We make floor coating equipment and sell it through dealers to contractors. Crews for this work are scarce, so contractors ask for a self-driving robot that meters, mixes and spreads two-part epoxy on car park floors.

1. Volume and price: 100 a year, at a works cost of at most €45,000 each.
2. Paint: 80 litres of resin (1.4 kg per litre) and 40 litres of hardener on board, mixed from 2:1 to 3:1 by volume. Mixed paint sets in 20 minutes.
3. Coat: 0.25 to 0.40 mm wet, in a strip at least 2.5 m wide, on concrete true to 5 mm under a 2 m straightedge.
4. Access: 1.2 m doors and 2.1 m headroom. Spreading gear aside, at most 1.6 m long. At most 600 kg empty; site cranes lift it empty.
5. Travel: in any direction from standstill, at 0.8 m/s or more on the level. With full tanks it crosses 30 mm lips and climbs 10% ramps.
6. Power: 8 hours on battery, recharged within 4.
7. Other spreading heads: dealers' heads have the robot flange ISO 9409-1-50-4-M6 and weigh up to 5 kg more than the standard head.
8. Filling: the operator steps up on the machine, with 1,000 N on one foot.
9. People walk on the same level: separation to ISO 13855. Moving parts can be freed by hand without drive power (ISO 10218-1).
10. A leak where the paint is metered must neither empty a tank nor drip on the floor.
11. Upkeep: crews clean the spreading edge and whatever mixes the paint daily, with ordinary spanners at most. Motors, gearing, bearings and seals are catalogue parts that dealers can stock.
12. Our shop cuts, bends, welds, machines and paints metal. Suppliers nearby cast, forge, extrude, mould plastics and rubber, spin, cut gears, print parts and build electronics.

---

## What the doorway and the floor ask

A 2.5 m strip must come from a machine that passes a 1.2 m door. Full tanks add 1,500 N, so the running gear carries about 650 kg. The worst cases are the spreading gear at full reach with 5 kg extra, one wheel on a 30 mm lip, and a foot on the body.

## Reaching 2.5 m from a narrow body

| Choice | Taken | Other way | Why it loses |
|---|---|---|---|
| Spreading | 410 mm blade on a slewing arm | 2.5 m bar | Must fold into three to pass 1.2 m, and a stiff bar bridges hollows |
| Travel | Four Mecanum wheels | Four steered wheels | Four more motors, gearboxes and drives against the €45,000 |
| Elbow drive | On the turret, with crank and push rod | At the elbow | 8.2 kg more at 0.89 m: 71 N m on the shoulder |
| Tanks | Side by side | In line | The hardener tank's 359 mm rim makes 1,400 mm into 1,759 |
| Mixing | At the blade | On the vehicle | About 4 m of 16 mm hose would hold 0.8 litres of setting paint |

The turret stands in front, the tanks in the middle, the cabinet behind and the battery low between the axles. The robot lays an arc, steps back 250 mm and lays the next. At 1.57 m radius, ±55° of slew covers 2 × 1.57 × sin 55° = 2.57 m.

## What each axis must hold

The upper arm is 920 mm long and the forearm 1,075. Two rods keep the tool upright, which saves a tilt motor. Wrist, tool and extra load are estimated at 15 kg, and the forearm at 3. At 15° the shoulder holds 18 × 9.81 × 0.889 = 157 N m, or about 230 with the arm and hoses.

| Axis | Needs | Drive, rated | Gearing and bearings |
|---|---|---|---|
| Slew | 45 N on the blade × 2.0 m = 90 N m, if drag equals load; 48 more on a 10% ramp | 160 N m | Cross roller bearing 1,100 N m; tilt about 480 |
| Shoulder | 230 N m | 430 N m | Reducer 490 N m |
| Crank | 15 × 9.81 × 1.03, plus the forearm: 165 N m | 230 N m | Reducer 260 N m |
| Tool turn | 45 N × 0.205 m = 9 N m | 15 N m | Gearbox 30 N m |
| Wheel, 10% ramp | 640 N × 0.127 m / 4 = 20 N m | 38 N m | Gearbox 120 N m |
| Pump | 16 bar × 30 cm³ / 2π = 8 N m | 38 N m | Gearbox 120 N m |

The pumps need far less than they get, but sharing the wheels' drive leaves dealers one type for six places. The forearm tube, 50 × 3, sees 165 N m / 4,913 mm³ = 34 MPa, against a yield of about 110 beside its welds; fatigue there is to be worked out.

## An even coat

The blade has notches 5 wide and 3 deep at 10 mm pitch, and slopes at 25°. They leave 5 × 3 × sin 25° / 2 / 10 = 0.32 mm. The blade floats on two sprung posts, 10 mm down and 65 up, and rocks nearly 4° each way. Each spring is pressed 61 mm at 0.245 N/mm, which is 15 N.

## Keeping resin and hardener apart

Each component has its own tank, motorised valve, gear pump and hose, so the ratio is set by two motor speeds. They meet in a manifold on the tool and pass through a static mixer that holds about 30 cm³. The pumps stand in a welded tray of about 9 litres. Swivel elbows at the pumps keep the suction hoses above it; straight tails would hang the bends ahead of the tray, where a burst reaches the floor. A leak switch in each corner cuts the supply to the tank valves, which then shut by themselves in 5 s. With a single switch, a leak on a 10% ramp could run over the low edge before it wets it.

## Four wheels on the floor

A rigid frame would lift a wheel at a lip. The rear axle therefore rocks on a pin until rubber buffers stop it at 2.7°; across the 764 mm track that is 36 mm. Steel props hold the front axle level. The most heavily loaded wheel carries an estimated 280 kg, against a rating of 350.

## Pieces for 100 robots a year

Moulds and dies would be spread over too few pieces, so nearly all the forms come from cutting, bending, turning and welding.

| Pieces | Material | Process | What it asks of the shape |
|---|---|---|---|
| Frame, axle beams | S235 tube and plate | Saw, laser, MIG weld | Square cuts; rivet nuts, as 3 mm walls are too thin to tap |
| Covers, cabinet | DC01, mostly 1.5 to 3 mm | Laser, bend or roll | Straight bends, open corners |
| Deck top | 5052, 4 mm | Laser | Flat |
| Tanks | 304 | Laser, roll, TIG weld; lids spun | Round |
| Turret base, cheeks, crank | 6061, 15 mm | Laser, then mill the seats | Flat plates, dowelled at the base |
| Upper arm, forearm | 5052 shells, 6061 tube and blocks | Bend, saw, mill, TIG weld | Finished eyes are bonded and pinned in after coating, so welding can't distort their bores |
| Wheel axles, hub housings, pins of axles and arm | C45 | Turn | Shoulders and circlip grooves |
| Blade, holder | 301, 304 | Laser, bend | Flat blade, clamped |

Servos, reducers, gearboxes, wheels, bearings, seals, pumps and valves are bought.

## Power, people and lines

The battery holds 48 V × 100 Ah = 4.8 kWh, and the average draw is set at 500 W. Its charge port takes 40 A.

Two safety scanners at opposite corners guard a circle while the arm works: 2.3 m of reach + 1.12 for the low scan plane + 1.6 m/s × 0.37 s + 0.1 = 4.1 m, set to 4.2. Contact edges run all round the bumper. Four hold-to-run buttons free the arm's brakes without drive power.

Hoses and arm cables rise through one gland in the deck, and arch to a post on the turret. There the cables for shoulder and crank turn down; the rest follows the levelling rods. The arch and the bows at shoulder, elbow and wrist pay out as the arm moves. Each servo motor has one hybrid cable.

## Building and looking after it

The frame is welded and coated first. Axles, pump tray, tanks and cabinet are built on the bench and go in as units. Turret, arm, tool and hoses follow. A 6 mm pin through matching holes sets the zero of slew, shoulder and crank.

The blade comes off with its holder at one thumb screw, and the mixer at one 30 mm nut. The deck's front wall comes off by itself to bare the slew drive.

## Check against the brief

1. **Volume and cost:** not costed; to be done before release. Processes with hardly any tooling, Mecanum wheels, no tilt motor and shared drives serve the aim.
2. **Paint:** met. The tanks hold 85.9 and 43.4 litres to the brim, and the ratio is free. At 0.3 m/s × 250 × 0.32 mm the mixer's paint is renewed in 1.3 s; in a halt it must be flushed within 20 minutes.
3. **Coat:** the strip is 2.57 m wide, met. The notches give 0.32 mm, to be tested: a 5 mm hollow under the rear wheels lifts the blade by 5 × 1,637 / 800 = 10 mm, all that the float has downward, and one under the blade asks up to 5 more. On such floors the arm must carry the tool lower, at 0.5 N more on the blade for each millimetre. Teeth worn by 0.34 mm leave only 0.25: the area that a blade lasts for is to be tested.
4. **Access:** met at 1,050 mm wide, 1,400 long and 1,870 high over the aerials; the raised arm reaches about 1,960. Design mass is 500 kg empty, to be weighed. Four lugs are there for the crane; their welds and the tubes below must still be worked out, with all the weight on two.
5. **Travel:** speed met. The 32:1 gearboxes turn the wheels at up to 94 rpm, or 1.25 m/s ahead and sideways, and the controller caps the speed at 1.0 in every direction. Diagonally the wheels allow 1.25 / √2 = 0.88 m/s; with 40:1 it would be only 0.71. Ramp torque is met, with 38 N m rated against 20; grip on dust is to be tested. A lip under an axle with half the weight needs about 74 N m a wheel, above the rated 38 but below the peak of 112, for a moment: to be tested. Lips must be taken head on, as rollers of 26 mm radius can't climb 30 mm sideways.
6. **Power:** 4.8 kWh / 500 W = 9.6 h when new, but 7.7 h once aged to 80%. Not shown: the average draw is to be worked out, and above 480 W the battery must grow. Charging is met with a 40 A charger: 2.5 h plus the taper.
7. **Other heads:** flange met; 5 kg met by the torques above.
8. **Step:** to be tested. The deck is estimated to sink 1 to 7 mm, at up to 123 MPa against a yield of 193.
9. **People:** missed while driving. Arm, blade and stopping take 0.94 m of the 1.3 m field, and the 0.36 left is less than a walker's 1.6 m/s × 0.3 s. That field must grow, to a size worked out by ISO 13855. With the arm at work: to be tested. Wheels and skirts hide a wedge up to 0.1 m deep on each flank. A broken field therefore needs a reset by hand, and the first 0.1 m sideways or round is crept. Hand release is provided, for the wheels by a key; the push that the arm needs is to be measured.
10. **Leaks:** met for the pumps and their suction hoses on level floors: once a switch is wet, at most 0.76 litres a second × 5 s = 3.8 run out, against about 9. Missed when coating on a 10% ramp: with a corner downhill the tray holds only 22³ / (6 × 0.071²) mm³ = 0.35 litres. Its lip must hold, on such a ramp, all that runs out until the valves have shut; that height is to be worked out, and a new way for the cables to the cabinet if it takes more than the 18 mm below them.
11. **Upkeep:** met for blade, mixer and catalogue parts. The manifold, where the components meet, is flushed with solvent from a canister on board: to be tested.

Two more places need a test: the front axle beam's 4 mm wall under the props, and the hoses' bends over the arm's whole range.

The model doesn't yet have the higher lip named under 10, nor the larger driving field under 9.

design.py (build123d, millimetres) builds the pieces and their assembly, and ends with product, the parts list, where each made piece names the folder of its shop programs. Its other words: bodies: what moves as one, the first standing still; joins: how the copies of a body hold; joints: a tree, each at 0 in the pose drawn; stops: copies that meet at the end of a range; loops: pins that close a linkage; couples: gears, screws, belts and cables; rolls: how it runs on the floor; springs: their two ends; cables: drawn only; order: each copy with the way it comes from, and how far; show: about six seconds of the product at work; along: threaded on before the wire is fixed; carries: the load of its use; yearly: how many are made in a year; spec: the ratings, loads, sizes and flows of such a product; drives: what moves each axis; tools: tool points with their payload. Part 1 of 6:

FILE: design.py
"""Floor coating robot: a Mecanum vehicle with two paint tanks and a parallelogram arm that sweeps a sprung blade."""

import math
from contextlib import contextmanager

from build123d import *


# ---------------------------------------------------------------- body
HALF, FRONT, REAR, CORNER = 490, -640, 610, 30  # plan of the body
SKIN, WALL, PLATE = 1.5, 2, 3  # covers, cabinet, trays
BELLY_Z, SKIRT_Z, BUMPER_Z, DECK_Z, LID_Z, HOOD_Z, SEAM_Z, TOP_Z = 57, 205, 378, 570, 1132, 1220, 1367, 1580
HOOD_Y, CABINET_Y, HOOD_BEVEL = -225, 310, 45
INSIDE = HALF - SKIN
DECK_T, LEDGE = 4, (940, 20)  # the deck bears a man; its rear edge lies on a ledge of the bulkhead
COVER_Z = BUMPER_Z + 3  # the upper covers begin above the bumper's tabs
DOOR_Y, DOOR_TOP, DOOR_GAP = (-197, 220), 340, 2
DOOR_MID = (BELLY_Z + DOOR_TOP) / 2
DOOR_AXIS, LATCH_Y = (HALF + 1, DOOR_Y[0] + 3), 140
APRON_FRONT, APRON_REAR = (-243, -278), (258, 294)  # the skirt's slanted edges beside the wheels: foot, top
WINDOW_X, WINDOW_Z, WINDOW = 342, 312, (120, 50)
SOCKET_AT, GLAND_AT, GLAND_BRACKET_T = (270, 434), (435, -290), 6
SPINE_HALF, GRIP_Y, GRIP_HIGH = 40, (-25, 128), 20
LID_HINGE_Y, LID_LENGTH = (-125, 206), 529
SPINE_SCREWS, SPINE_FRONT, SPINE_FLANGE = [(x, HOOD_Z - 22) for x in (-18, 18)], HOOD_Y + 2 + WALL, 20

# ---------------------------------------------------------------- frame
RAIL_W, RAIL_H, POST, TUBE_WALL = 40, 60, 30, 3
FRAME_Z = BUMPER_Z - 2
UNDER_Z, RAIL_Z = FRAME_Z - RAIL_H, FRAME_Z - RAIL_H / 2
MID_Y, RAIL_LENGTH = (FRONT + REAR) / 2, 1180
SIDE_X, INNER_X, END_Y = INSIDE - RAIL_W / 2, 220, (RAIL_LENGTH - RAIL_W) / 2
POST_X = INSIDE - POST / 2
SKIRT_SCREW_Y = (-525, -270, 270, 525)  # from the rail's middle
TAB_Y, TAB_X, TAB_W, TAB_PITCH = 435, 330, 60, 30
DECK_POST_Y, DECK_SCREW_Z = (-575, -380), (462, 482)
UPRIGHT_Y, PANEL_SCREW_Z = (HOOD_Y + 4 + POST / 2, CABINET_Y - POST / 2), (420, 760, 1075)
BAY_Y = sum(UPRIGHT_Y) / 2
CROSS_Z, BULKHEAD_SCREW_X = (612, LID_Z - 1 - POST / 2), (-420, 0, 420)
STAY_X, STAY_Z, STAY = 410, 1185, (30, 5)  # flats on the upper cross tube take the screws in the bulkhead's corners
BULKHEAD_SCREWS = [(x, z) for x in BULKHEAD_SCREW_X for z in CROSS_Z] + [(x, STAY_Z) for x in (-STAY_X, STAY_X)]
TRAY_HALF, TRAY_Y, TRAY_LIP = 480, (DOOR_Y[0] - PLATE, DOOR_Y[1] + 5), 32
CHANNEL_HALF, CHANNEL_Y, CHANNEL_HIGH = 196, (-285, 478), 25  # the cable tray between the inner rails
CHANNEL_SCREWS, CHANNEL_WINDOWS = [(x, y) for x in (-105, 105) for y in (-219, 244)], [(-168, -190), (-168, 200)]
LIFTING_LUG_Y, LIFTING_LUG_R = (-158, 247), 24
BUMPER_W, BUMPER_H, BUMPER_WALL, BUMPER_BEND, EDGE_PROUD = 10, 25, 1.5, 40, 23  # a flat tube behind a round-nosed contact edge, which trips after 5 and yields 12 more
EDGE_OUT = BUMPER_W / 2 + EDGE_PROUD
BUMPER_X, BUMPER_REAR = 525 - EDGE_OUT, 648 - EDGE_OUT
BUMPER_FRONT, EDGE_LEAD = BUMPER_REAR + 2 * EDGE_OUT - 1400, (250, 352)  # where an edge's lead goes through the skirt
BUMPER_MID = (BUMPER_FRONT + BUMPER_REAR) / 2
SCANNER_AT, SCANNER_Z, SCANNER, SCANNER_HIGH = (444, -579), 168, 80, 95  # from the frame's middle
SCANNER_RAIL_SCREWS, SCANNER_SCREWS = (416, 436), [(x, 10) for x in (-20, 20)]
SENSOR_EARS = (-30, 30)

# ---------------------------------------------------------------- running gear
WHEEL_D, WHEELBASE, WHEEL_Z = 254, 800, (14, 150)  # the wheel's faces, from the axle's end plate
ROLLERS, ROLLER_D, ROLLER_LENGTH, ROLLER_PIN = 8, 52, 140, 12
AXLE_HALF, AXLE_PLATE, PAN_HALF, PAN_TOP = 300, 12, 100, 215
BEAM_W, BEAM_H, BEAM_WALL, PIVOT_Z = 120, 60, 4, 235
PIVOT_SLEEVE, HANGER_IN, HANGER_T = (39, 128), 66, 12
PIVOT_GRIP = 2 * (HANGER_IN + HANGER_T) + 1.5  # from the pin's head to its circlip, with room for plate, weld and coat
PAN_SCREW_Z, BUFFER_HIGH = (90, 190), 40
PIN_D, CLIP_T, CLIP_SLOT, PRESS, PIN_PLAY = 25, 1.2, 1.3, 0.04, 0.04
BUSHES = {25: (28, 35, 1.5), 15: (17, 23, 1), 12: (14, 20, 1)}  # ISO 3547 flanged bushes: bore: outside, flange, its thickness
HUB_PILOT, HUB_FLANGE, HUB_CIRCLE, HUB_LENGTH = 70, 118, 100, 80
HUB_BEARING_Z, STUD_CIRCLE, WEB_Z = (0, 57), 66, (94, 104)
WHEEL_KEY_Z, TOOL_KEY_Z, KEY_LENGTH = -26, 614, {20: 28, 14: 20}

# ---------------------------------------------------------------- bought drives
# servo: frame, pilot, bolt circle, screw, shaft, shaft length, body length
SERVO_100, SERVO_400, SERVO_750 = (40, 30, 46, 4, 8, 25, 112), (60, 50, 70, 5, 14, 30, 150), (80, 70, 90, 6, 19, 35, 160)
MOTOR_CABLE = {SERVO_100: 8, SERVO_400: 12, SERVO_750: 14}  # hybrid cables with power cores of 0.75, 1.5 and 2.5 mm2
# planetary gearbox: frame, pilot, bolt circle, screw, output bore, length, its servo
GEARBOX_90, GEARBOX_60 = (90, 70, 100, 6, 20, 110, SERVO_400), (60, 50, 70, 5, 14, 100, SERVO_100)
# cycloidal reducer: case, spigot, case circle, case screw, output, output circle, output face to mounting face
CYCLO_140, CYCLO_170 = (140, 110, 126, 6, 92, 70, 48), (170, 136, 153, 8, 110, 84, 60)
CYCLO_RATIO = 161
SPIGOT, STUB_D, STUB_END, PULLEY_AT = 11, 14, 49, 23  # the last two from the mounting face
BELT_PITCH, BELT_W, BELT_TEETH, PULLEY_TEETH, CORD = 5, 15, 100, (36, 24), 0.57  # HTD 5M, on reducer and motor; the cord lies this far outside a pulley
PULLEY_R = [teeth * BELT_PITCH / math.tau for teeth in PULLEY_TEETH]
BELT_RUN = (BELT_TEETH - sum(PULLEY_TEETH) / 2) * BELT_PITCH / 2
BELT_CENTRES = (BELT_RUN + math.sqrt(BELT_RUN ** 2 - 2 * (PULLEY_R[0] - PULLEY_R[1]) ** 2)) / 2
KEYS = {8: (3, 1.2), 14: (5, 2), 19: (6, 2.5), 20: (6, 2.5)}  # DIN 6885: shaft: width, height above the shaft
BEARINGS = {"6004": (20, 42, 12, 27), "6205": (25, 52, 15, 33.6)}
SEAT_GRIP, PILOT_PLAY = 0.01, 0.1  # K7 round an outer ring, k5 in a wheel's inner ring; off a pilot that is pushed in by hand
PITCH = {3: 0.5, 4: 0.7, 5: 0.8, 6: 1, 8: 1.25, 10: 1.5, 12: 1.75, 13.16: 1.337, 20.96: 1.814}
CLEAR = {3: 3.4, 4: 4.5, 5: 5.5, 6: 6.6, 8: 9, 10: 11, 12: 12.5}
RIVET_NUT = {4: (6, 8.7, 4.7, 4.5), 5: (7, 9.8, 5.6, 5.5), 6: (9, 11.2, 7.2, 6.5)}  # size: hole, length as set, bore of the neck, length of thread
G14, G12, G1 = 13.16, 20.96, 33.25  # ISO 228 pipe threads

# ---------------------------------------------------------------- turret and arm
SLEW_Y, SLEW_Z, SLEW_ANGLE, UPPER_ANGLE = -470, 580, -37, 38
TURRET_X, TURRET_HALF, TURRET_TOP, TURRET_R, TURRET_SLOPE = (-140, 270), 170, 860, 22, 4.5  # the top falls toward the back
TURRET_BACK_TOP = TURRET_TOP - (TURRET_X[1] - TURRET_X[0]) * math.tan(math.radians(TURRET_SLOPE))
SLOT_HALF, SLOT_Z = 38, 708
SHOULDER, UPPER, FORE, FORE_OFFSET, CRANK = (100, 750), 920, 1075, 65, 255
LEVEL_A, LEVEL_B = (-96, 115), (70, 90)  # the short sides of the two levelling parallelograms
WRIST_Z, TOOL_AHEAD = 475, LEVEL_B[0]
THICK, RECESS = 15, 3  # turret plates; depth of a reducer's pilot
BASE_Z = SLEW_Z - RECESS
SLEW_SEAT_Z, SPOT_FACE = SLEW_Z - CYCLO_140[6], 0.5
PEDESTAL_Z, PEDESTAL, PEDESTAL_POST_Y = SLEW_SEAT_Z + SPOT_FACE, (2 * INNER_X + 60, 290), (-95, 110)
SLEW_RANGE, SLEW_STOP_ANGLE, SLEW_LUG_R, SLEW_LUG = 90, 95, 95, (30, 42)  # the lug under the turret meets a buffer on either side
SLEW_BUFFER, SLEW_BUFFER_Z = (40, 40, 8, 14), 22  # a buffer's diameter, height, stud and its length; its axis over the pedestal
SLEW_STOP, SLEW_STOP_T, SLEW_STOP_SCREWS = (40, 60), 15, (30, 50)  # the block's section and length; its upright, and its foot under the deck
# 6 mm mastering holes: a pin drops through with the arm straight ahead, and with upper arm and crank at these angles
SLEW_MARK, MARK_R, SHOULDER_MARK, CRANK_MARK = (-95, 45), 105, 45, 135
ADAPTER_T, DECK_PROPS = 13, [(x, y) for x in (-170, 170) for y in (-120, 120)]
ARM_W, ARM_WALL, ROOT_R, ROOT_END, ROOT_HIGH, TIP_AT, TIP_HIGH = 60, 3, 62, 135, 98, 860, 56
HEAD_R, HEAD_STUB, LUG_T, LUG_R = 31, 14, 8, 27
FORE_D, FORE_WALL, EYE_BACK, EYE_R, TAIL_LEG = 50, 3, 36, 23, 45
HEAD_W = FORE_D - 2 * BUSHES[PIN_D][2] - 0.6  # leaves end play in the welded and coated fork
TANG, TANG_PINS, GLUE_GAP = 55, (14, 42), 0.1  # arm head and wrist eye are bonded and pinned into their tubes
CRANK_IN, LINK_IN, LINK_T = 38, 35, 12  # sideways from the arm's middle plane, as are the next
LEVEL_SIDE, PUSH_SIDE, CRANK_SLOT = 58, 64, 93
SHOULDER_CHEEK = ARM_W / 2 - RECESS + CYCLO_170[6]
ELBOW_CHEEK = CRANK_IN + THICK - RECESS + CYCLO_140[6]
CHEEK_R, CHEEK_FOOT = 92, BASE_Z + THICK - SHOULDER[1]
CHEEK_SCREW_X, CHEEK_DOWEL_X = (-78, -26, 26, 78), (-52, 52)
ARM_BUFFER, STOP_ANGLE, STOP_LEVER = (40, 20, 8, 14), 13, 110  # the root's lower flank lands flat on the buffer, this far from the shoulder
STOP_T, STOP_FOOT, STOP_SCREW_X = 20, (112, 193), (124, 178)
STOP_TILT = STOP_ANGLE + math.degrees(math.asin(ROOT_R / math.hypot(ROOT_END, ROOT_HIGH / 2)) - math.atan2(ROOT_HIGH / 2, ROOT_END))
SHOULDER_BELT, ELBOW_BELT, MOTOR_PLATE = 215, -42, 6  # directions of the motors from the shoulder
SHOULDER_PLATE_SCREWS, ELBOW_PLATE_SCREWS = [(-65, -103), (-65, -128)], [(65, -100), (65, -128)]
TURRET_SIDE_SCREW_X, TURRET_END_SCREW_Y = (-100, 65, 230), (-140, 0, 140)
ROD_D, ROD_WALL, ROD_THREAD, BALL_W, ROD_BACK = 16, 3, 28, 16, 32  # the tube ends this far short of each ball

# ---------------------------------------------------------------- wrist and tool; heights from the floor
HOUSING, HOUSING_Z, WRIST_PLATE, WRIST_PIN = 60, (452, 600), 8, 15
WRIST_SCREWS = [(TOOL_AHEAD + x, z) for x in (-22, 22) for z in (10, 55)]
WRIST_DOWELS, EYE_W = [(TOOL_AHEAD + x, 32) for x in (-22, 22)], HOUSING - 2 * BUSHES[WRIST_PIN][2] - 0.5  # the eye has end play between the plates
WRIST_GRIP = HOUSING + 2 * WRIST_PLATE + 0.8
VALVE_SCREWS, VALVE_Z, SPINDLE_D, TOP_BEARING_Z = [(x, 562) for x in (-10, 10)], (548, 638), 20, 576
TAILS = {"resin": (G12, 12, 26, 13), "hardener": (G14, 9, 17, 8)}  # the elbows on the manifold: thread, its length, body, hose tail
PORT_BORE = {"resin": 10.5, "hardener": 6}
PORT_TURN = {"resin": 210, "hardener": 0}  # each elbow about its stud: both look to the same side, the resin's 30 degrees down
# the valve's inlets are swivel elbows on its outer side, which end close to the fore rod's pin and look up that rod: height, and the ferrule's diameter and reach
VALVE_SIDE, VALVE_T, INLET_ANGLE, INLETS = -68, 34, 49, {"resin": (566, 27, 55), "hardener": (618, 20, 42)}
OUTLETS, VALVE_PLUG_Y = {"resin": (-26, 24), "hardener": (20, 17)}, -56  # the screwed tails under the valve: place, across flats
LOOM_R, LOOM_LIFT, TIE_X = 22, 26, {"upper level rod": (400, 550, 700), "fore level rod": (300, 620)}  # the loom lies this far above the rods
# the loom's lines: diameter, and place across and up in the bundle
LOOM = {"resin": (23, -9, 0), "hardener": (16, 11.5, -1), "flush": (10, 3, 16), "valve": (6, 13, 12),
        "tool turn": (MOTOR_CABLE[SERVO_100], -8, 16), "shoulder": (MOTOR_CABLE[SERVO_750], -7, -19), "crank": (MOTOR_CABLE[SERVO_400], 7, -16)}
HOSE_BORE = {"resin": 16, "hardener": 10}
LOOM_POST_AT, LOOM_POST_D, LOOM_CLAMP_Z, LOOM_CLAMP_FOOT, LOOM_ANGLE, POST_TIE_Z = (-112, -17), 20, 950, 34, -50, (765, 820)
MOTOR_TIE_Z, GEARBOX_60_BODY = (650, 692), GEARBOX_60[2] - 2 * GEARBOX_60[3] - 4  # two ties hold the tool motor's cable on its gearbox
SPACERS = {"Rod washer": LEVEL_SIDE - BALL_W / 2 - LINK_IN - LINK_T, "Tail spacer": PUSH_SIDE - BALL_W / 2 - FORE_D / 2, "Wrist rod spacer": LEVEL_SIDE - BALL_W / 2 - HOUSING / 2 - WRIST_PLATE}
FLANGE_Z, FLANGE_D, FLANGE_CIRCLE, FLANGE_PILOT = 438, 63, 50, 31.5  # ISO 9409-1-50-4-M6
MANIFOLD, PORT_Z, TOOL_PLATE_Z, TOOL_PLATE = (110, 64), 410, 367, (180, 76, 8)
GUIDE_X, GUIDE_D, GUIDE_BORE, GUIDE_Z = 65, 30, 20, 115
FLOAT_ROD, BUSH_D, BUSH_LENGTH, BUSH_GAP, WIPER = 16, 24, 30, 40, 5  # two KH 1630 ball bushes behind a wiper in each post
BUSH_Z, FLOAT_DOWN, PISTON_HIGH = (GUIDE_Z + WIPER, GUIDE_Z + WIPER + BUSH_LENGTH + BUSH_GAP), 10, 8
BUSH_SEAT_TOP = BUSH_Z[1] + BUSH_LENGTH + 1
YOKE, YOKE_Z, YOKE_BOSS, ROCK_Z, ROCK_STOP = (160, 20, 14), 36, (50, 24), 48, (45, 43)
ROCK_PIN, ROCK_COLLAR = 12, 5
ROCK_GRIP = YOKE[1] + 2 * BUSHES[ROCK_PIN][2] + 0.2
WEB_Y = -YOKE[1] / 2 - BUSHES[ROCK_PIN][2] - ROCK_COLLAR  # the back of the blade holder's web
SPRING_D, SPRING_WIRE, SPRING_COILS, SPRING_FREE = 18, 1.4, 30, 190
PISTON_Z = BUSH_Z[1] + BUSH_LENGTH + FLOAT_DOWN
BLADE_LENGTH, BLADE_T, BLADE_SLOPE, BLADE_STUD_X = 410, 0.8, 25, (-180, -95, 95, 180)
BLADE_TIP, BLADE_W, BLADE_STUD = 40, 58, 46  # the studs lie this far from the edge
NOTCH, NOTCH_PITCH = (5, 3), 10  # the teeth ride on the floor, and the notches leave a wet coat of 0.32 mm
MIXER_Z, NOZZLE_AT = 132, (0, -45, 122)
# ISO 8434-3 face seal union, size 10, thread 1-14 UNS; the adapter's hexagon and the nut stand below the heads of the tool's screws
UNION, UNION_Z, UNION_NOSE, UNION_NUT, ADAPTER_HEX = 25.4, 332, 16, (30, 9, 12), (27, 10)  # the nut: across flats, below and above the face

# ---------------------------------------------------------------- paint system
TANK_X, TANK_Z, TANK_HIGH, RESIN_D, HARDENER_D = 220, CROSS_Z[0] + POST / 2, 540, 450, 320
RESIN_FEET, HARDENER_FEET = (140, 200), (100, 150)
LID_T, LID_RIM, LID_GAP, LID_CORNER, LEVEL_SENSOR_Y, BREATHER_Y = 1.2, 20, 2, 3, 90, -50
RIM_W, RIM_T, GASKET_W, GASKET_T, GASKET_SET = 18, 5, 8, 3, 2  # four thumb screws squeeze a lid's gasket on the tank's rim
DRIP, DRIP_LIP, DRIP_SCREW_Y = (940, 468), 25, (-150, 240)
PUMP_X, PUMP_Z, PUMP_Y, BRACKET_T = 385, 455, -10, 8
SUCTION_TURN = 67  # the pumps' suction elbows look inward, and 23 degrees up toward the tank's valve
BRACKET_SCREWS = [(x, y) for x in (-42, 42) for y in (-75, -45)]
FLUSH_X, FLUSH_Y, FLUSH_EAR, FLUSH_HIGH = 35, 150, 85, 165
ACTUATOR, LEAK_AT, LEAK_EAR = (70, 38, 104), [(x, y) for x in (-451, 451) for y in (-168, 257)], 24  # a tank valve's actuator: its side, and its faces from the ball; the leak switches in the drip tray's corners
FILLER_AT, FILLER_D, FILLER_TOP = (70, 220), 40, 1185  # the solvent's neck rises behind the tanks to the right-hand lid
FILLER_SOCKET, RUBBER_GRIP = (46, 20), 0.8  # rubber sleeve and cap are this much smaller than the neck

# ---------------------------------------------------------------- cabinet
FLOOR_SCREW_Y, DUCT, CABLE_SLOT = (360, 500), (390, 66, 480), (560, 24, 425)  # cable openings in floor and front: length, width, middle
SEAL_T, SEAL_LAP = 10, 12
LOUVRE_Y, LOUVRE_Z, LOUVRE_PANEL = 477, 872, (190, 784)
LOUVRE, LOUVRES, LOUVRE_PITCH, FAN_Z, FAN_PITCH = (88, 12, 5), 27, 27, 200, 105
FILTER_BOX, FILTER_T, FILTER_STUDS = (140, 738, 30), 12, [(x, y) for x in (-54, 54) for y in (-320, 320)]
LOUVRE_SCREWS = [(x, z) for x in (-84, 84) for z in (-365, -115, 115, 365)]
SERVICE, SERVICE_Z = (800, 940), 880  # rear panel
SERVICE_SCREWS = [(x, z) for x in (-390, 390) for z in (-420, 0, 420)]
SLOPE_TOP, SLOPE_FOOT = (480, TOP_Z), (578, 1470)
SLOPE_ANGLE = math.degrees(math.atan2(SLOPE_FOOT[1] - SLOPE_TOP[1], SLOPE_FOOT[0] - SLOPE_TOP[0]))
FLAP_Y, FLAP_PATH, FLAP_HINGE_X = 485, [(513, TOP_Z), (635, 1450), (635, 1386)], (-300, 300)
STOP_AT, STOP_RECESS = (400, 1490), (110, 122, 36)
HEAD_SCREWS_FRONT, HEAD_SCREWS_REAR = [(x, CABINET_Y + 18) for x in (-440, 440)], [(x, REAR - 14) for x in (-420, 0, 420)]
CAMERA_AT, CAMERA = (-358, 1484), (100, 78)
LAMP_AT, STUB_AT, LIDAR_AT, AERIALS_AT = (-340, 350), (-235, 350), (0, 385), [(-444, 416), (-444, 442)]
LEAD_IN_AT, LEAD_IN = (551, 1389), (40, 28)  # a rubber block in each side of the head; the whip aerials' leads go in at the left
SCREEN, KEY_X = (190, 100), 200
ARM_DRIVES = {"slew": 6, "shoulder": 2, "crank": 3, "tool turn": 1}  # the places of the arm's drives in their row
RELEASE_X, RELEASE_PITCH = 270, 45  # a brake release button for each of them
RELEASES = {axis: RELEASE_X + k * RELEASE_PITCH for k, axis in enumerate(ARM_DRIVES)}
SCREEN_SCREWS = [(x * (SCREEN[0] / 2 + 9), y * 35) for x in (-1, 1) for y in (-1, 1)]
PANEL, PANEL_T, STANDOFF = (740, 880), 6, 20  # mounting plate
PANEL_FIXINGS = [(x, z) for x in (-350, 350) for z in (-420, 420)]
# units on the mounting plate: width, height, depth, and their places from its middle
DRIVE_X = [66 * k - 297 for k in range(10)]
MODULES = {"Servo drive": ((45, 150, 110), [(x, -100) for x in DRIVE_X]),
           "Contactor": ((70, 80, 75), [(-280, -330)]),
           "Control fuse": ((18, 80, 60), [(-218, -330)]),
           "Bus bar block": ((120, 40, 60), [(-130, -330), (130, -330)]),
           "Converter": ((100, 130, 60), [(270, -320)]),
           "Arm controller": ((160, 120, 70), [(-240, 120)]),
           "Safety relay": ((90, 100, 115), [(-70, 120)]),
           "Inertial sensor": ((50, 50, 25), [(280, 120)]),
           "Computer": ((240, 150, 75), [(-170, 335)]),
           "Router": ((130, 100, 60), [(130, 335)])}
TRUNK, TRUNK_X, TRUNK_HALF, TRUNK_ROWS = 40, 345, 400, (-215, 18, 220)  # wiring ducts: one up each side, and three across between the rows of units
BOARD, BOARD_AT, BOARD_LIFT = (120, 80, 1.6), (110, 120), 10
BOARD_HOLES = [(x * (BOARD[0] / 2 - 5), y * (BOARD[1] / 2 - 5)) for x in (-1, 1) for y in (-1, 1)]
BOARD_OUTPUTS, BOARD_INPUTS = ("resin valve", "hardener valve", "flush pump", "red lamp", "amber lamp", "green lamp", "fans"), ("resin level", "hardener level", "resin pressure", "hardener pressure")
PLUG_Y = BOARD[1] / 2 - 6
BOARD_PLUGS = {"supply": (-43, -PLUG_Y), "bus": (-30, PLUG_Y), **{name: (10 * k - 20, -PLUG_Y) for k, name in enumerate(BOARD_OUTPUTS)}, **{name: (12 * k + 4, PLUG_Y) for k, name in enumerate(BOARD_INPUTS)}}
BATTERY, BATTERY_Y, POLES = (560, 290, 215), 12, (-52, 40, -105)  # plus, minus and charge terminals
SIGNAL_PLUGS, SIGNAL_Z = (-105, 105), 120  # the battery's pilot input and CAN plug
BATTERY_SCREWS = [(x * (BATTERY[0] / 2 + 14), BATTERY_Y + y) for x in (-1, 1) for y in (-110, 110)]
BAY_MODULES = {"Isolator": ((70, 70, 60), (-390, 110)), "Main fuse": ((40, 90, 40), (-390, -40))}
EAR = 12  # a unit's fixing holes lie this far beyond its ends
HINGE_HOLES, HINGE_OPEN = [(17, -20), (17, 20)], 110

ADD, CUT = Mode.ADD, Mode.SUBTRACT
UP, DOWN, RIGHT, LEFT, BACK, AHEAD = (0, 0, 1), (0, 0, -1), (1, 0, 0), (-1, 0, 0), (0, 1, 0), (0, -1, 0)
SIDES = (-1, 1)

# rivet nuts in walls too thin to tap: size, places on the face, the way that the face looks
TAB_HOLES = [(a, b * TAB_PITCH / 2) for a in SIDES for b in SIDES]
RIVET_NUTS = {
    "Side rail": [(5, [(RAIL_W / 2, y, 0) for y in SKIRT_SCREW_Y], RIGHT), (6, [(0, s * TAB_Y + y, RAIL_H / 2) for s, y in TAB_HOLES], UP)],
    "End rail": [(5, [(x, -RAIL_W / 2, 0) for x in [*SCANNER_RAIL_SCREWS, *(s * WINDOW_X + e for s in SIDES for e in SENSOR_EARS)]], AHEAD), (6, [(s * TAB_X + x, 0, RAIL_H / 2) for s, x in TAB_HOLES], UP)],
    "Inner rail": [(6, [(0, y - MID_Y, RAIL_H / 2) for y in DRIP_SCREW_Y + FLOOR_SCREW_Y], UP)],
    "Battery tray": [(6, [(*p, BELLY_Z) for p in BATTERY_SCREWS], UP), (4, [(at[0], at[1] + s * (size[1] / 2 + EAR), BELLY_Z) for size, at in BAY_MODULES.values() for s in SIDES], UP),
                     (5, [(s * (DOOR_AXIS[0] - 24), DOOR_Y[0], DOOR_MID + z) for s in SIDES for z in (-80, 80)], BACK), (5, [(*p, UNDER_Z) for p in CHANNEL_SCREWS], UP)],
    "Deck post": [(5, [(POST / 2, 0, z - FRAME_Z) for z in DECK_SCREW_Z], RIGHT)],
    "Upright": [(5, [(POST / 2, 0, z - FRAME_Z) for z in PANEL_SCREW_Z], RIGHT)],
    "Cross tube": [(5, [(x, -POST / 2, 0) for x in BULKHEAD_SCREW_X], AHEAD)],
    "Resin bearer": [(6, [(0, s * RESIN_FEET[1], POST / 2) for s in SIDES], UP)],
    "Hardener bearer": [(6, [(0, s * HARDENER_FEET[1], POST / 2) for s in SIDES], UP)],
    "Drip tray": [(6, [(s * PUMP_X + x, PUMP_Y - y - BAY_Y, PLATE) for s in SIDES for x, y in BRACKET_SCREWS] + [(FLUSH_X + s * FLUSH_EAR, FLUSH_Y - BAY_Y, PLATE) for s in SIDES]
                   + [(x - math.copysign(LEAK_EAR, x), y - BAY_Y, PLATE) for x, y in LEAK_AT], UP)],
    "Hood spine": [(5, [(x, y, z) for x, z in SPINE_SCREWS], way) for y, way in ((SPINE_FRONT, AHEAD), (CABINET_Y, BACK))],
    "Cabinet shell": [*((4, [(s * HALF, LOUVRE_Y + y, LOUVRE_Z + z) for y, z in LOUVRE_SCREWS], (s, 0, 0)) for s in SIDES), (4, [(x, REAR, SERVICE_Z + z) for x, z in SERVICE_SCREWS], BACK)],
    "Cabinet top": [(5, [(*p, 0) for p in HEAD_SCREWS_REAR], UP)]}


# ================================================================ features
def polar(radius, angle, about=(0, 0)):
    return about[0] + radius * math.cos(math.radians(angle)), about[1] + radius * math.sin(math.radians(angle))


def ring(diameter, count, z=0, first=0):
    """Points on a bolt circle."""
    return [(*polar(diameter / 2, first + 360 * k / count), z) for k in range(count)]


def facing(spot, way):
    return Plane(origin=spot, z_dir=way).location


def block(x, y, z, mode=ADD):
    """A box between pairs of limits; a single number is a width about the origin."""
    limits = [(-v / 2, v / 2) if isinstance(v, (int, float)) else sorted(v) for v in (x, y, z)]
    with Locations(tuple((a + b) / 2 for a, b in limits)):
        Box(*(b - a for a, b in limits), mode=mode)


def pegs(diameter, spots, way, length, mode=ADD):
    with Locations(*[facing(spot, way) for spot in spots]):
        Cylinder(diameter / 2, length, align=(Align.CENTER, Align.CENTER, Align.MIN), mode=mode)


def holes(diameter, spots, way, depth):
    pegs(diameter, spots, way, depth, CUT)


def nut_holes(piece):
    for size, spots, way in RIVET_NUTS[piece]:
        holes(RIVET_NUT[size][0], spots, [-v for v in way], TUBE_WALL)


def disc(diameter, z0, z1, mode=ADD):
    pegs(diameter, [(0, 0, min(z0, z1))], UP, abs(z1 - z0), mode)


def seat(diameter, mouth, floor):
    """A bore for a bearing or a pilot, with its lead-in."""
    turned([(0, mouth), (diameter + 1, mouth), (diameter, mouth + math.copysign(0.5, floor - mouth)), (diameter, floor), (0, floor)], CUT)


def blind_threads(size, spots, way, depth):
    """Tapped holes, with the core drilled three pitches deeper."""
    holes(size, spots, way, depth)
    holes(round(size - PITCH[size], 1), spots, way, depth + 3 * PITCH[size])


def shape(points, radius=0):
    """A polygon with rounded corners; a third number is that corner's own radius."""
    with BuildSketch() as sketch:
        with BuildLine():
            Polyline([p[:2] for p in points], close=True)
        make_face()
        for p in points:
            if r := p[2] if len(p) > 2 else radius:
                fillet(sketch.vertices().sort_by_distance((*p[:2], 0))[0], r)
    return sketch.sketch


def rounded(width, height, radius, centre=(0, 0)):
    return shape([(centre[0] + x * width / 2, centre[1] + y * height / 2) for x, y in ((-1, -1), (1, -1), (1, 1), (-1, 1))], radius)


def lobes(circles):
    """The outline round circles (x, y, radius), listed anticlockwise, joined by their tangents."""
    turns = [math.degrees(math.atan2(b[1] - a[1], b[0] - a[0]) - math.acos((a[2] - b[2]) / math.dist(a[:2], b[:2]))) for a, b in zip(circles, circles[1:] + circles[:1])]
    with BuildSketch() as sketch:
        with BuildLine():
            for k, (a, b) in enumerate(zip(circles, circles[1:] + circles[:1])):
                if a[2]:
                    CenterArc(a[:2], a[2], turns[k - 1], (turns[k] - turns[k - 1]) % 360)
                Line(polar(a[2], turns[k], a), polar(b[2], turns[k], b))
        make_face()
    return sketch.sketch


def folded(path, thickness, radius):
    """The section of a bent sheet: one face follows the path, the metal lies to its left, and radius is the inside of each bend."""
    ways = [(Vector(b) - Vector(a)).normalized() for a, b in zip(path, path[1:])]
    near, far = [], []
    for p, a, b in zip(path, ways[:1] + ways, ways + ways[-1:]):
        q = Vector(p) + Vector(-a.Y - b.Y, a.X + b.X) * (thickness / (1 + a.dot(b)))
        turn = a.cross(b).Z
        near.append((*p, 0 if abs(turn) < 1e-9 else radius + thickness * (turn > 0)))
        far.append((q.X, q.Y, 0 if abs(turn) < 1e-9 else radius + thickness * (turn < 0)))
    return shape(near + far[::-1])


def prism(sketch, axis, span, mode=ADD):
    """Extrudes a sketch along an axis; it is drawn in y and z for "x", x and z for "y", x and y for "z"."""
    low, high = (-span / 2, span / 2) if isinstance(span, (int, float)) else sorted(span)
    plane = {"x": Plane.YZ.offset(low), "y": Plane.XZ.offset(-high), "z": Plane.XY.offset(low)}[axis]
    extrude(plane * sketch, amount=high - low, dir=plane.z_dir, mode=mode)


def turned(profile, mode=ADD):
    """Revolves a profile of (diameter, z) points about z."""
    revolve(Plane.XZ * shape([(p[0] / 2, *p[1:]) for p in profile]), Axis.Z, mode=mode)


def box_tube(width, height, axis, span, wall=TUBE_WALL):
    prism(rounded(width, height, wall + 1), axis, span)
    prism(rounded(width - 2 * wall, height - 2 * wall, 1), axis, span, CUT)


def key(shaft, span):
    """The key that stands in a bought shaft, toward +x."""
    block((0, shaft / 2 + KEYS[shaft][1]), KEYS[shaft][0], span)


def keyed_bore(shaft, z0, z1):
    disc(shaft, z0, z1, CUT)
    block((0, shaft / 2 + KEYS[shaft][1] + 0.3), KEYS[shaft][0], (z0, z1), CUT)


def keyseat(shaft, z):
    width, above = KEYS[shaft]
    prism(upright_slot(KEY_LENGTH[shaft], width, z), "x", (shaft / 2 + above - width, shaft), CUT)


def upright_slot(length, width, z=0):
    with BuildSketch() as sketch:
        with Locations((0, z)):
            SlotOverall(length, width, rotation=90)
    return sketch.sketch


def ear_holes(size):
    """The two fixing holes of a unit for a mounting plate."""
    return [(0, side * (size[1] / 2 + EAR)) for side in SIDES]


# ================================================================ frame
def make_side_rail():
    with BuildPart() as rail:
        box_tube(RAIL_W, RAIL_H, "y", RAIL_LENGTH)
        nut_holes("Side rail")
    return rail.part


def make_end_rail():
    with BuildPart() as rail:
        box_tube(RAIL_W, RAIL_H, "x", 2 * SIDE_X - RAIL_W)
        nut_holes("End rail")
    return rail.part


def make_inner_rail():
    with BuildPart() as rail:
        box_tube(RAIL_W, RAIL_H, "y", RAIL_LENGTH - 2 * RAIL_W)
        for diameter, depth in ((CLEAR[8], RAIL_H), (14, TUBE_WALL)):  # the screws of props and buffers clamp the lower wall only
            holes(diameter, [(0, s * WHEELBASE / 2 - MID_Y, RAIL_H / 2) for s in SIDES], DOWN, depth)
        nut_holes("Inner rail")
    return rail.part


def make_axle_hanger():
    top, half = UNDER_Z - PIVOT_Z, INNER_X + RAIL_W / 2
    with BuildPart() as hanger:
        prism(lobes([(0, 0, 30), (half, top - 35, 0), (half, top, 0), (-half, top, 0), (-half, top - 35, 0)]), "z", (0, HANGER_T))
        disc(PIN_D, 0, HANGER_T, CUT)
    return hanger.part


def make_battery_tray():
    (front, rear), floor, lip = TRAY_Y, BELLY_Z - PLATE, UNDER_Z - PLATE
    with BuildPart() as tray:
        prism(folded([(front - TRAY_LIP, lip), (front, lip), (front, floor), (rear, floor), (rear, lip), (rear + TRAY_LIP, lip)], PLATE, PLATE), "x", 2 * TRAY_HALF)
        nut_holes("Battery tray")
    return tray.part


def make_cable_tray():
    with BuildPart() as tray:
        prism(folded([(-CHANNEL_HALF, CHANNEL_HIGH), (-CHANNEL_HALF, 0), (CHANNEL_HALF, 0), (CHANNEL_HALF, CHANNEL_HIGH)], SKIN, SKIN), "y", CHANNEL_Y)
        holes(CLEAR[5], [(*p, 0) for p in CHANNEL_SCREWS], UP, SKIN)
        for at in CHANNEL_WINDOWS:  # the battery's cables come up here
            prism(rounded(36, 76, 10, at), "z", (0, SKIN), CUT)
        holes(8, [(x, y, 0) for x in range(-140, 141, 35) for y in (-260, -80, 100, 280, 400)], UP, SKIN)  # for cable ties, which are left out
    return tray.part


def make_pedestal_post():
    with BuildPart() as post:
        box_tube(RAIL_W, RAIL_H, "z", (0, PEDESTAL_Z - THICK - FRAME_Z))
        holes(6.6, [(RAIL_W / 2, 0, 30)], LEFT, TUBE_WALL)  # vent
    return post.part


def slew_stop_place(side):
    """The foot of a stop block's face, from the slew's axis; x runs the way that the lug comes."""
    return Rot(0, 0, side * SLEW_STOP_ANGLE - 90) * Pos(SLEW_LUG_R, 0, 0) * Rot(0, 0, side * 90) * Pos(SLEW_LUG[0] / 2 + SLEW_BUFFER[1], 0, 0)


def make_pedestal_plate():
    with BuildPart() as plate:
        prism(rounded(*PEDESTAL, 10), "z", (-THICK, 0))
        for face, floor in ((0, -SPOT_FACE), (-THICK, SPOT_FACE - THICK)):
            disc(CYCLO_140[0] + 4, face, floor, CUT)
        seat(CYCLO_140[1], -SPOT_FACE, -THICK)
        holes(CLEAR[6], ring(CYCLO_140[2], 12), DOWN, THICK)
        holes(18, [(s * INNER_X, -WHEELBASE / 2 - SLEW_Y, 0) for s in SIDES], DOWN, THICK)  # for the key of the prop's screw
        holes(6, [(*p, 0) for p in DECK_PROPS] + [(SLEW_MARK[1], -SLEW_MARK[0], 0)], DOWN, THICK)
        with Locations(*[slew_stop_place(s) for s in SIDES]):
            holes(8, [(x, 0, 0) for x in SLEW_STOP_SCREWS], DOWN, THICK)
    return plate.part


def make_deck_post():
    with BuildPart() as post:
        box_tube(POST, POST, "z", (0, DECK_Z - DECK_T - FRAME_Z))
        nut_holes("Deck post")
    return post.part


def make_gland_bracket():
    """About the hose gland; it is let round the corner of a deck post."""
    x, y = POST_X - POST / 2 - GLAND_AT[0], DECK_POST_Y[1] + POST / 2 - GLAND_AT[1]
    with BuildPart() as bracket:
        prism(shape([(x - 25, y - POST, 5), (x, y - POST), (x, y), (x + 26, y), (x + 26, 45, 25), (-45, 45, 40), (-45, -30, 40)]), "z", (-GLAND_BRACKET_T, 0))
        disc(63.5, -GLAND_BRACKET_T, 0, CUT)
    return bracket.part


def make_upright():
    with BuildPart() as post:
        box_tube(POST, POST, "z", (0, CROSS_Z[1] + POST / 2 - FRAME_Z))
        nut_holes("Upright")
    return post.part


def make_cross_tube():
    with BuildPart() as tube:
        box_tube(POST, POST, "x", 2 * POST_X - POST)
        nut_holes("Cross tube")
    return tube.part


def bearer(piece=None):
    with BuildPart() as tube:
        box_tube(POST, POST, "y", UPRIGHT_Y[1] - UPRIGHT_Y[0] - POST)
        if piece:
            nut_holes(piece)
        else:
            holes(6.6, [(0, 0, -POST / 2)], UP, TUBE_WALL)  # vent
    return tube.part


def make_resin_bearer():
    return bearer("Resin bearer")


def make_hardener_bearer():
    return bearer("Hardener bearer")


def make_top_bearer():
    return bearer()


def make_lifting_lug():
    """For a sling from a spreader, or a lashing strap, with the hood's lids open."""
    with BuildPart() as lug:
        prism(lobes([(-30, 0, 0), (30, 0, 0), (0, LIFTING_LUG_R, LIFTING_LUG_R)]), "x", 12)
        holes(24, [(-6, 0, LIFTING_LUG_R)], RIGHT, 12)
    return lug.part


def make_bulkhead_stay():
    """About its screw."""
    (width, thick), foot = STAY, CROSS_Z[1] + POST / 2 - STAY_Z
    with BuildPart() as stay:
        prism(shape([(-width / 2, foot), (width / 2, foot), (width / 2, 12, 5), (-width / 2, 12, 5)]), "y", (0, thick))
        holes(5, [(0, 0, 0)], BACK, thick)
    return stay.part


def make_neck_stay():
    """About the solvent's filler neck."""
    reach = UPRIGHT_Y[1] - POST / 2 - FILLER_AT[1]
    with BuildPart() as stay:
        prism(lobes([(0, 0, FILLER_D / 2 + 8), (20, reach, 0), (-20, reach, 0)]), "z", (0, PLATE))
        disc(FILLER_D + 1, 0, PLATE, CUT)
    return stay.part


# ================================================================ bumper
def along_bow(section):
    """Sweeps a section, whose x looks outward, along one half of the bumper."""
    leg = BUMPER_REAR - BUMPER_MID
    with BuildLine() as path:
        FilletPolyline((BUMPER_X, 0), (BUMPER_X, leg), (-BUMPER_X, leg), (-BUMPER_X, 0), radius=BUMPER_BEND)
    sweep(Pos(BUMPER_X, 0, 0) * (Plane.XZ * section), path=path.line)


def make_bumper_bow():
    with BuildSketch() as section:
        RectangleRounded(BUMPER_W, BUMPER_H, BUMPER_WALL + 1)
        RectangleRounded(BUMPER_W - 2 * BUMPER_WALL, BUMPER_H - 2 * BUMPER_WALL, 1, mode=CUT)
    with BuildPart() as bow:
        along_bow(section.sketch)
    return bow.part


def bumper_tab(reach):
    with BuildPart() as tab:
        prism(shape([(-16, -TAB_W / 2, 4), (reach, -TAB_W / 2), (reach, TAB_W / 2), (-16, TAB_W / 2, 4)]), "z", (0, 4))
        holes(CLEAR[6], [(0, s * TAB_PITCH / 2, 0) for s in SIDES], UP, 4)
    return tab.part


def make_side_tab():
    return bumper_tab(BUMPER_X - BUMPER_W / 2 - SIDE_X)


def make_rear_tab():
    return bumper_tab(BUMPER_REAR - BUMPER_W / 2 - MID_Y - END_Y)


def make_bumper_plate():
    edge = BUMPER_FRONT + BUMPER_W / 2 - MID_Y + END_Y
    with BuildPart() as plate:
        prism(shape([(-440, edge), (440, edge), (440, 16, 5), (280, 16, 5), (280, -35, 5), (-280, -35, 5), (-280, 16, 5), (-440, 16, 5)]), "z", (0, 4))
        for x in (-290, 0, 290):
            prism(rounded(240, 58, 22, (x, edge + 48)), "z", (0, 4), CUT)
        holes(CLEAR[6], [(s * TAB_X + x, 0, 0) for s, x in TAB_HOLES], UP, 4)
    return plate.part


def make_scanner_bracket():
    """About the middle of the scanner's top."""
    face, top = -RAIL_LENGTH / 2 - PLATE - SCANNER_AT[1], RAIL_Z - SCANNER_Z - SCANNER_HIGH
    with BuildPart() as bracket:
        prism(folded([(face, top + 12), (face, 0), (24, 0)], PLATE, PLATE), "x", (-38, 30))
        holes(CLEAR[5], [(x - SCANNER_AT[0], face, top) for x in SCANNER_RAIL_SCREWS], BACK, PLATE)
        holes(CLEAR[5], [(*p, 0) for p in SCANNER_SCREWS], UP, PLATE)
    return bracket.part


# ================================================================ axles
def make_axle_beam():
    with BuildPart() as beam:
        box_tube(BEAM_W, BEAM_H, "x", 2 * (AXLE_HALF - AXLE_PLATE), BEAM_WALL)
        holes(PIVOT_SLEEVE[0], [(0, -BEAM_W / 2, 0)], BACK, BEAM_W)
    return beam.part


def make_pivot_sleeve():
    d, half = PIVOT_SLEEVE[0] - 0.1, PIVOT_SLEEVE[1] / 2
    with BuildPart() as sleeve:
        turned([(29, -half), (d - 2, -half), (d, 1 - half), (d, half - 1), (d - 2, half), (29, half), (28, half - 0.5), (28, 0.5 - half)])
    return sleeve.part


def make_axle_end_plate():
    half, low, top = PAN_HALF - PLATE, BELLY_Z + PLATE - WHEEL_D / 2, PIVOT_Z + BEAM_H / 2 + 6 - WHEEL_D / 2
    with BuildPart() as plate:
        prism(shape([(-half, low), (half, low), (half, top - 45), (half - 28, top), (28 - half, top), (-half, top - 45)], 6), "z", (-AXLE_PLATE, 0))
        seat(HUB_PILOT, 0, -AXLE_PLATE)
        holes(8, ring(HUB_CIRCLE, 4), DOWN, AXLE_PLATE)
        holes(6, ring(GEARBOX_90[2], 4, first=45), DOWN, AXLE_PLATE)
        for s in SIDES:
            blind_threads(5, [(s * half, z - WHEEL_D / 2, -AXLE_PLATE / 2) for z in PAN_SCREW_Z], (-s, 0, 0), 12)
    return plate.part


def make_belly_pan():
    with BuildPart() as pan:
        prism(folded([(-PAN_HALF, PAN_TOP), (-PAN_HALF, BELLY_Z), (PAN_HALF, BELLY_Z), (PAN_HALF, PAN_TOP)], PLATE, PLATE), "x", 2 * AXLE_HALF + 8)
        holes(CLEAR[5], [(s * (AXLE_HALF - AXLE_PLATE / 2), -PAN_HALF, z) for s in SIDES for z in PAN_SCREW_Z], BACK, 2 * PAN_HALF)
        holes(10.5, [(0, 0, BELLY_Z)], UP, PLATE)  # drain
    return pan.part


def make_hub_housing():
    _, bore, wide, _ = BEARINGS["6205"]
    (inner, outer), bore, pilot = HUB_BEARING_Z, bore - SEAT_GRIP, HUB_PILOT - PILOT_PLAY
    with BuildPart() as housing:
        turned([(bore + 1, -4), (pilot - 1, -4), (pilot, -3.5), (pilot, 0), (HUB_FLANGE, 0), (HUB_FLANGE, 11), (HUB_FLANGE - 2, 12), (68, 12, 2), (68, HUB_LENGTH - 1), (66, HUB_LENGTH),
                (bore + 1, HUB_LENGTH), (bore, HUB_LENGTH - 0.5), (bore, outer), (46, outer), (46, inner + wide), (bore, inner + wide), (bore, -3.5)])
        holes(CLEAR[8], ring(HUB_CIRCLE, 4), UP, 12)
    return housing.part


def make_wheel_axle():
    shoulder, face, end = HUB_BEARING_Z[1] + BEARINGS["6205"][2], WEB_Z[0], GEARBOX_90[4]
    with BuildPart() as axle:
        turned([(0, -45), (end - 2, -45), (end, -44), (end, -5), (PIN_D - 2, -5), (PIN_D, -4), (PIN_D, -CLIP_SLOT), (23.9, -CLIP_SLOT), (23.9, 0), (PIN_D + SEAT_GRIP, 0), (PIN_D + SEAT_GRIP, shoulder), (32, shoulder), (35, shoulder + 2.5),
                (35, face - 12), (82, face - 12), (84, face - 11), (84, face), (40, face), (40, face + 5), (38, face + 6), (0, face + 6)])
        keyseat(end, WHEEL_KEY_Z)
        holes(8, ring(STUD_CIRCLE, 5, face), DOWN, 12)
    return axle.part


def headed_pin(diameter, land, grip, groove):
    """A pin with its head under z = 0, a land that is pressed into the first cheek, a circlip's groove past the grip, and a puller's thread in the head."""
    end, shank = grip + CLIP_SLOT + 3, diameter - PIN_PLAY
    with BuildPart() as pin:
        turned([(0, -4), (diameter + 6, -4), (diameter + 7, -3.5), (diameter + 7, 0), (diameter + PRESS, 0), (diameter + PRESS, land - 1), (shank, land), (shank, grip),
                (groove, grip), (groove, grip + CLIP_SLOT), (shank, grip + CLIP_SLOT), (shank, end - 1), (diameter - 2, end), (0, end)])
        blind_threads(8, [(0, 0, -4)], UP, 12)
    return pin.part


def make_pivot_pin():
    return headed_pin(PIN_D, HANGER_T, PIVOT_GRIP, 23.9)


def make_axle_prop():  # faced to fit the welded frame; drawn at its nominal length
    high = UNDER_Z - PIVOT_Z - BEAM_H / 2
    with BuildPart() as prop:
        turned([(0, -high), (36, -high), (38, 1 - high), (38, -1), (36, 0), (0, 0)])
        blind_threads(8, [(0, 0, 0)], DOWN, 16)
    return prop.part


# ================================================================ covers of the body
def wrap(end, leg, thickness=SKIN):
    """The plan of a cover that goes round one end of the body, with its legs reaching to y = leg."""
    s = 1 if end < leg else -1
    return folded([(-s * HALF, leg), (-s * HALF, end), (s * HALF, end), (s * HALF, leg)], thickness, CORNER - thickness)


def skirt(end, door, apron, seam):
    s = 1 if end > 0 else -1
    with BuildPart() as cover:
        prism(wrap(end, seam), "z", (BELLY_Z, FRAME_Z - 1))
        prism(shape([(apron[0], BELLY_Z), (apron[1], SKIRT_Z), (end + s, SKIRT_Z), (end + s, BELLY_Z)]), "x", 2 * HALF, CUT)
        if door != seam:
            block(2 * HALF, (door, seam), (BELLY_Z, DOOR_TOP + DOOR_GAP), CUT)
        for side in SIDES:
            prism(rounded(WINDOW[0] + 2, WINDOW[1] + 2, 3, (side * WINDOW_X, WINDOW_Z)), "y", (end, end - s * SKIN), CUT)
        holes(CLEAR[5], [(-HALF, MID_Y + y, RAIL_Z) for y in SKIRT_SCREW_Y if y * s > 0], RIGHT, 2 * HALF)
        holes(8, [(-s * EDGE_LEAD[0], end, EDGE_LEAD[1])], (0, -s, 0), SKIN)  # for the contact edge's lead
    return cover.part


def make_front_skirt():
    return skirt(FRONT, DOOR_Y[0], APRON_FRONT, DOOR_Y[1] - 1)


def make_rear_skirt():
    return skirt(REAR, DOOR_Y[1], APRON_REAR, DOOR_Y[1])


def make_battery_door():
    """About its hinge's pin."""
    length = DOOR_Y[1] - DOOR_GAP - DOOR_AXIS[1]
    with BuildPart() as door:
        prism(rounded(length - 3, DOOR_TOP - BELLY_Z, 3, ((length + 3) / 2, 0)), "x", (-1 - SKIN, -1))
        holes(22.3, [(-1, LATCH_Y - DOOR_AXIS[1], 0)], LEFT, SKIN)
    return door.part

def make_deck_wall():
    with BuildPart() as wall:
        prism(wrap(FRONT, HOOD_Y - 1), "z", (COVER_Z, DECK_Z))
        holes(CLEAR[5], [(-HALF, y, z) for y in DECK_POST_Y for z in DECK_SCREW_Z], RIGHT, 2 * HALF)
        holes(48.5, [(SOCKET_AT[0], FRONT, SOCKET_AT[1])], BACK, SKIN)
    return wall.part


def make_deck_top():
    """It lies inside the wall, which comes off by itself to bare the slew drive."""
    inset, room = SKIN + 1, 3
    notch = rounded(SLEW_BUFFER[1] + SLEW_STOP_T + 2 * room, SLEW_STOP[0] + 2 * room, 5, ((SLEW_STOP_T - SLEW_BUFFER[1]) / 2, 0))
    with BuildPart() as top:
        prism(shape([(inset - HALF, FRONT + inset, CORNER - inset), (HALF - inset, FRONT + inset, CORNER - inset), (HALF - inset, HOOD_Y - 1), (inset - HALF, HOOD_Y - 1)]), "z", (-DECK_T, 0))
        holes(CLEAR[6], [(x, SLEW_Y + y, 0) for x, y in DECK_PROPS], DOWN, DECK_T)
        holes(2 * SLEW_LUG_R + SLEW_LUG[0] + 8, [(0, SLEW_Y, 0)], DOWN, DECK_T)
        for s in SIDES:
            prism(Pos(0, SLEW_Y) * slew_stop_place(s) * notch, "z", (-DECK_T, 0), CUT)  # round a slew stop and its buffer, under the turret
        holes(63.5, [(*GLAND_AT, 0)], DOWN, DECK_T)
    return top.part


def make_deck_prop():
    return spacer(DECK_Z - DECK_T - PEDESTAL_Z, CLEAR[6], 19)


def make_bulkhead():
    half, top, foot, ledge = HALF - 4, HOOD_Z - 4, DECK_Z + 2, DECK_Z - DECK_T
    with BuildPart() as plate:
        prism(shape([(-half, foot), (half, foot), (half, top - HOOD_BEVEL + 2, 10), (half - HOOD_BEVEL + 2, top, 10), (HOOD_BEVEL - half - 2, top, 10), (-half, top - HOOD_BEVEL + 2, 10)]), "y", (0, WALL))
        prism(folded([(0, foot), (0, ledge), (-LEDGE[1], ledge)], WALL, WALL), "x", LEDGE[0])
        holes(CLEAR[5], [(x, 0, z) for x, z in BULKHEAD_SCREWS + SPINE_SCREWS], BACK, WALL)
    return plate.part


def side_panel(side):
    with BuildPart() as panel:
        prism(folded([(side * (HALF - 15), HOOD_Y), (side * HALF, HOOD_Y), (side * HALF, CABINET_Y - 1)][::side], SKIN, SKIN), "z", (COVER_Z, LID_Z))
        holes(CLEAR[5], [(side * HALF, y, z) for y in UPRIGHT_Y for z in PANEL_SCREW_Z], (-side, 0, 0), SKIN)
    return panel.part


def make_right_panel():
    return side_panel(1)


def make_left_panel():
    return side_panel(-1)


def make_hood_spine():
    low, edge, corner = HOOD_Z - 36, HOOD_Z - SPINE_FLANGE, 2 * PLATE + 1
    with BuildPart() as spine:
        prism(folded([(CABINET_Y, low), (CABINET_Y, HOOD_Z), (SPINE_FRONT, HOOD_Z), (SPINE_FRONT, low)], PLATE, PLATE), "x", 2 * (SPINE_HALF - corner))
        prism(folded([(SPINE_HALF, edge), (SPINE_HALF, HOOD_Z), (-SPINE_HALF, HOOD_Z), (-SPINE_HALF, edge)], PLATE, PLATE), "y", (SPINE_FRONT + corner, CABINET_Y - corner))
        nut_holes("Hood spine")
        holes(CLEAR[4], [(s * (SPINE_HALF + 1 - x), at + y, HOOD_Z) for s in SIDES for at in LID_HINGE_Y for x, y in HINGE_HOLES], DOWN, PLATE)
    return spine.part


def make_hood_lid():
    """The right-hand lid, about the middle of its length; turned round it is the left-hand one."""
    mid = sum(LID_HINGE_Y) / 2
    with BuildPart() as lid:
        prism(folded([(HALF, LID_Z), (HALF, HOOD_Z - HOOD_BEVEL), (HALF - HOOD_BEVEL, HOOD_Z), (SPINE_HALF + 2, HOOD_Z)], SKIN, SKIN), "y", LID_LENGTH)
        prism(rounded(GRIP_Y[1] - GRIP_Y[0], 2 * GRIP_HIGH, 8, (0, LID_Z)), "x", (INSIDE, HALF), CUT)
        holes(CLEAR[4], [(SPINE_HALF + 1 + x, at - mid + y, HOOD_Z) for at in LID_HINGE_Y for x, y in HINGE_HOLES], DOWN, SKIN)
    return lid.part


# ================================================================ cabinet
def cabinet_plan(inset=0):
    return shape([(inset - HALF, CABINET_Y + inset), (HALF - inset, CABINET_Y + inset), (HALF - inset, REAR - inset, CORNER - inset), (inset - HALF, REAR - inset, CORNER - inset)])


def make_cabinet_floor():
    with BuildPart() as floor:
        prism(cabinet_plan(), "z", (0, 4))
        for s in SIDES:  # notches for the bumper's tabs
            prism(rounded(84, TAB_W + 4, 4, (s * HALF, MID_Y + TAB_Y)), "z", (0, 4), CUT)
            prism(rounded(TAB_W + 4, 150, 4, (s * TAB_X, REAR)), "z", (0, 4), CUT)
        prism(rounded(*DUCT[:2], 15, (0, DUCT[2])), "z", (0, 4), CUT)
        holes(CLEAR[6], [(s * INNER_X, y, 0) for s in SIDES for y in FLOOR_SCREW_Y], UP, 4)
        holes(20, [(s * INNER_X, WHEELBASE / 2, 0) for s in SIDES], UP, 4)  # for the key of the buffer's screw
    return floor.part
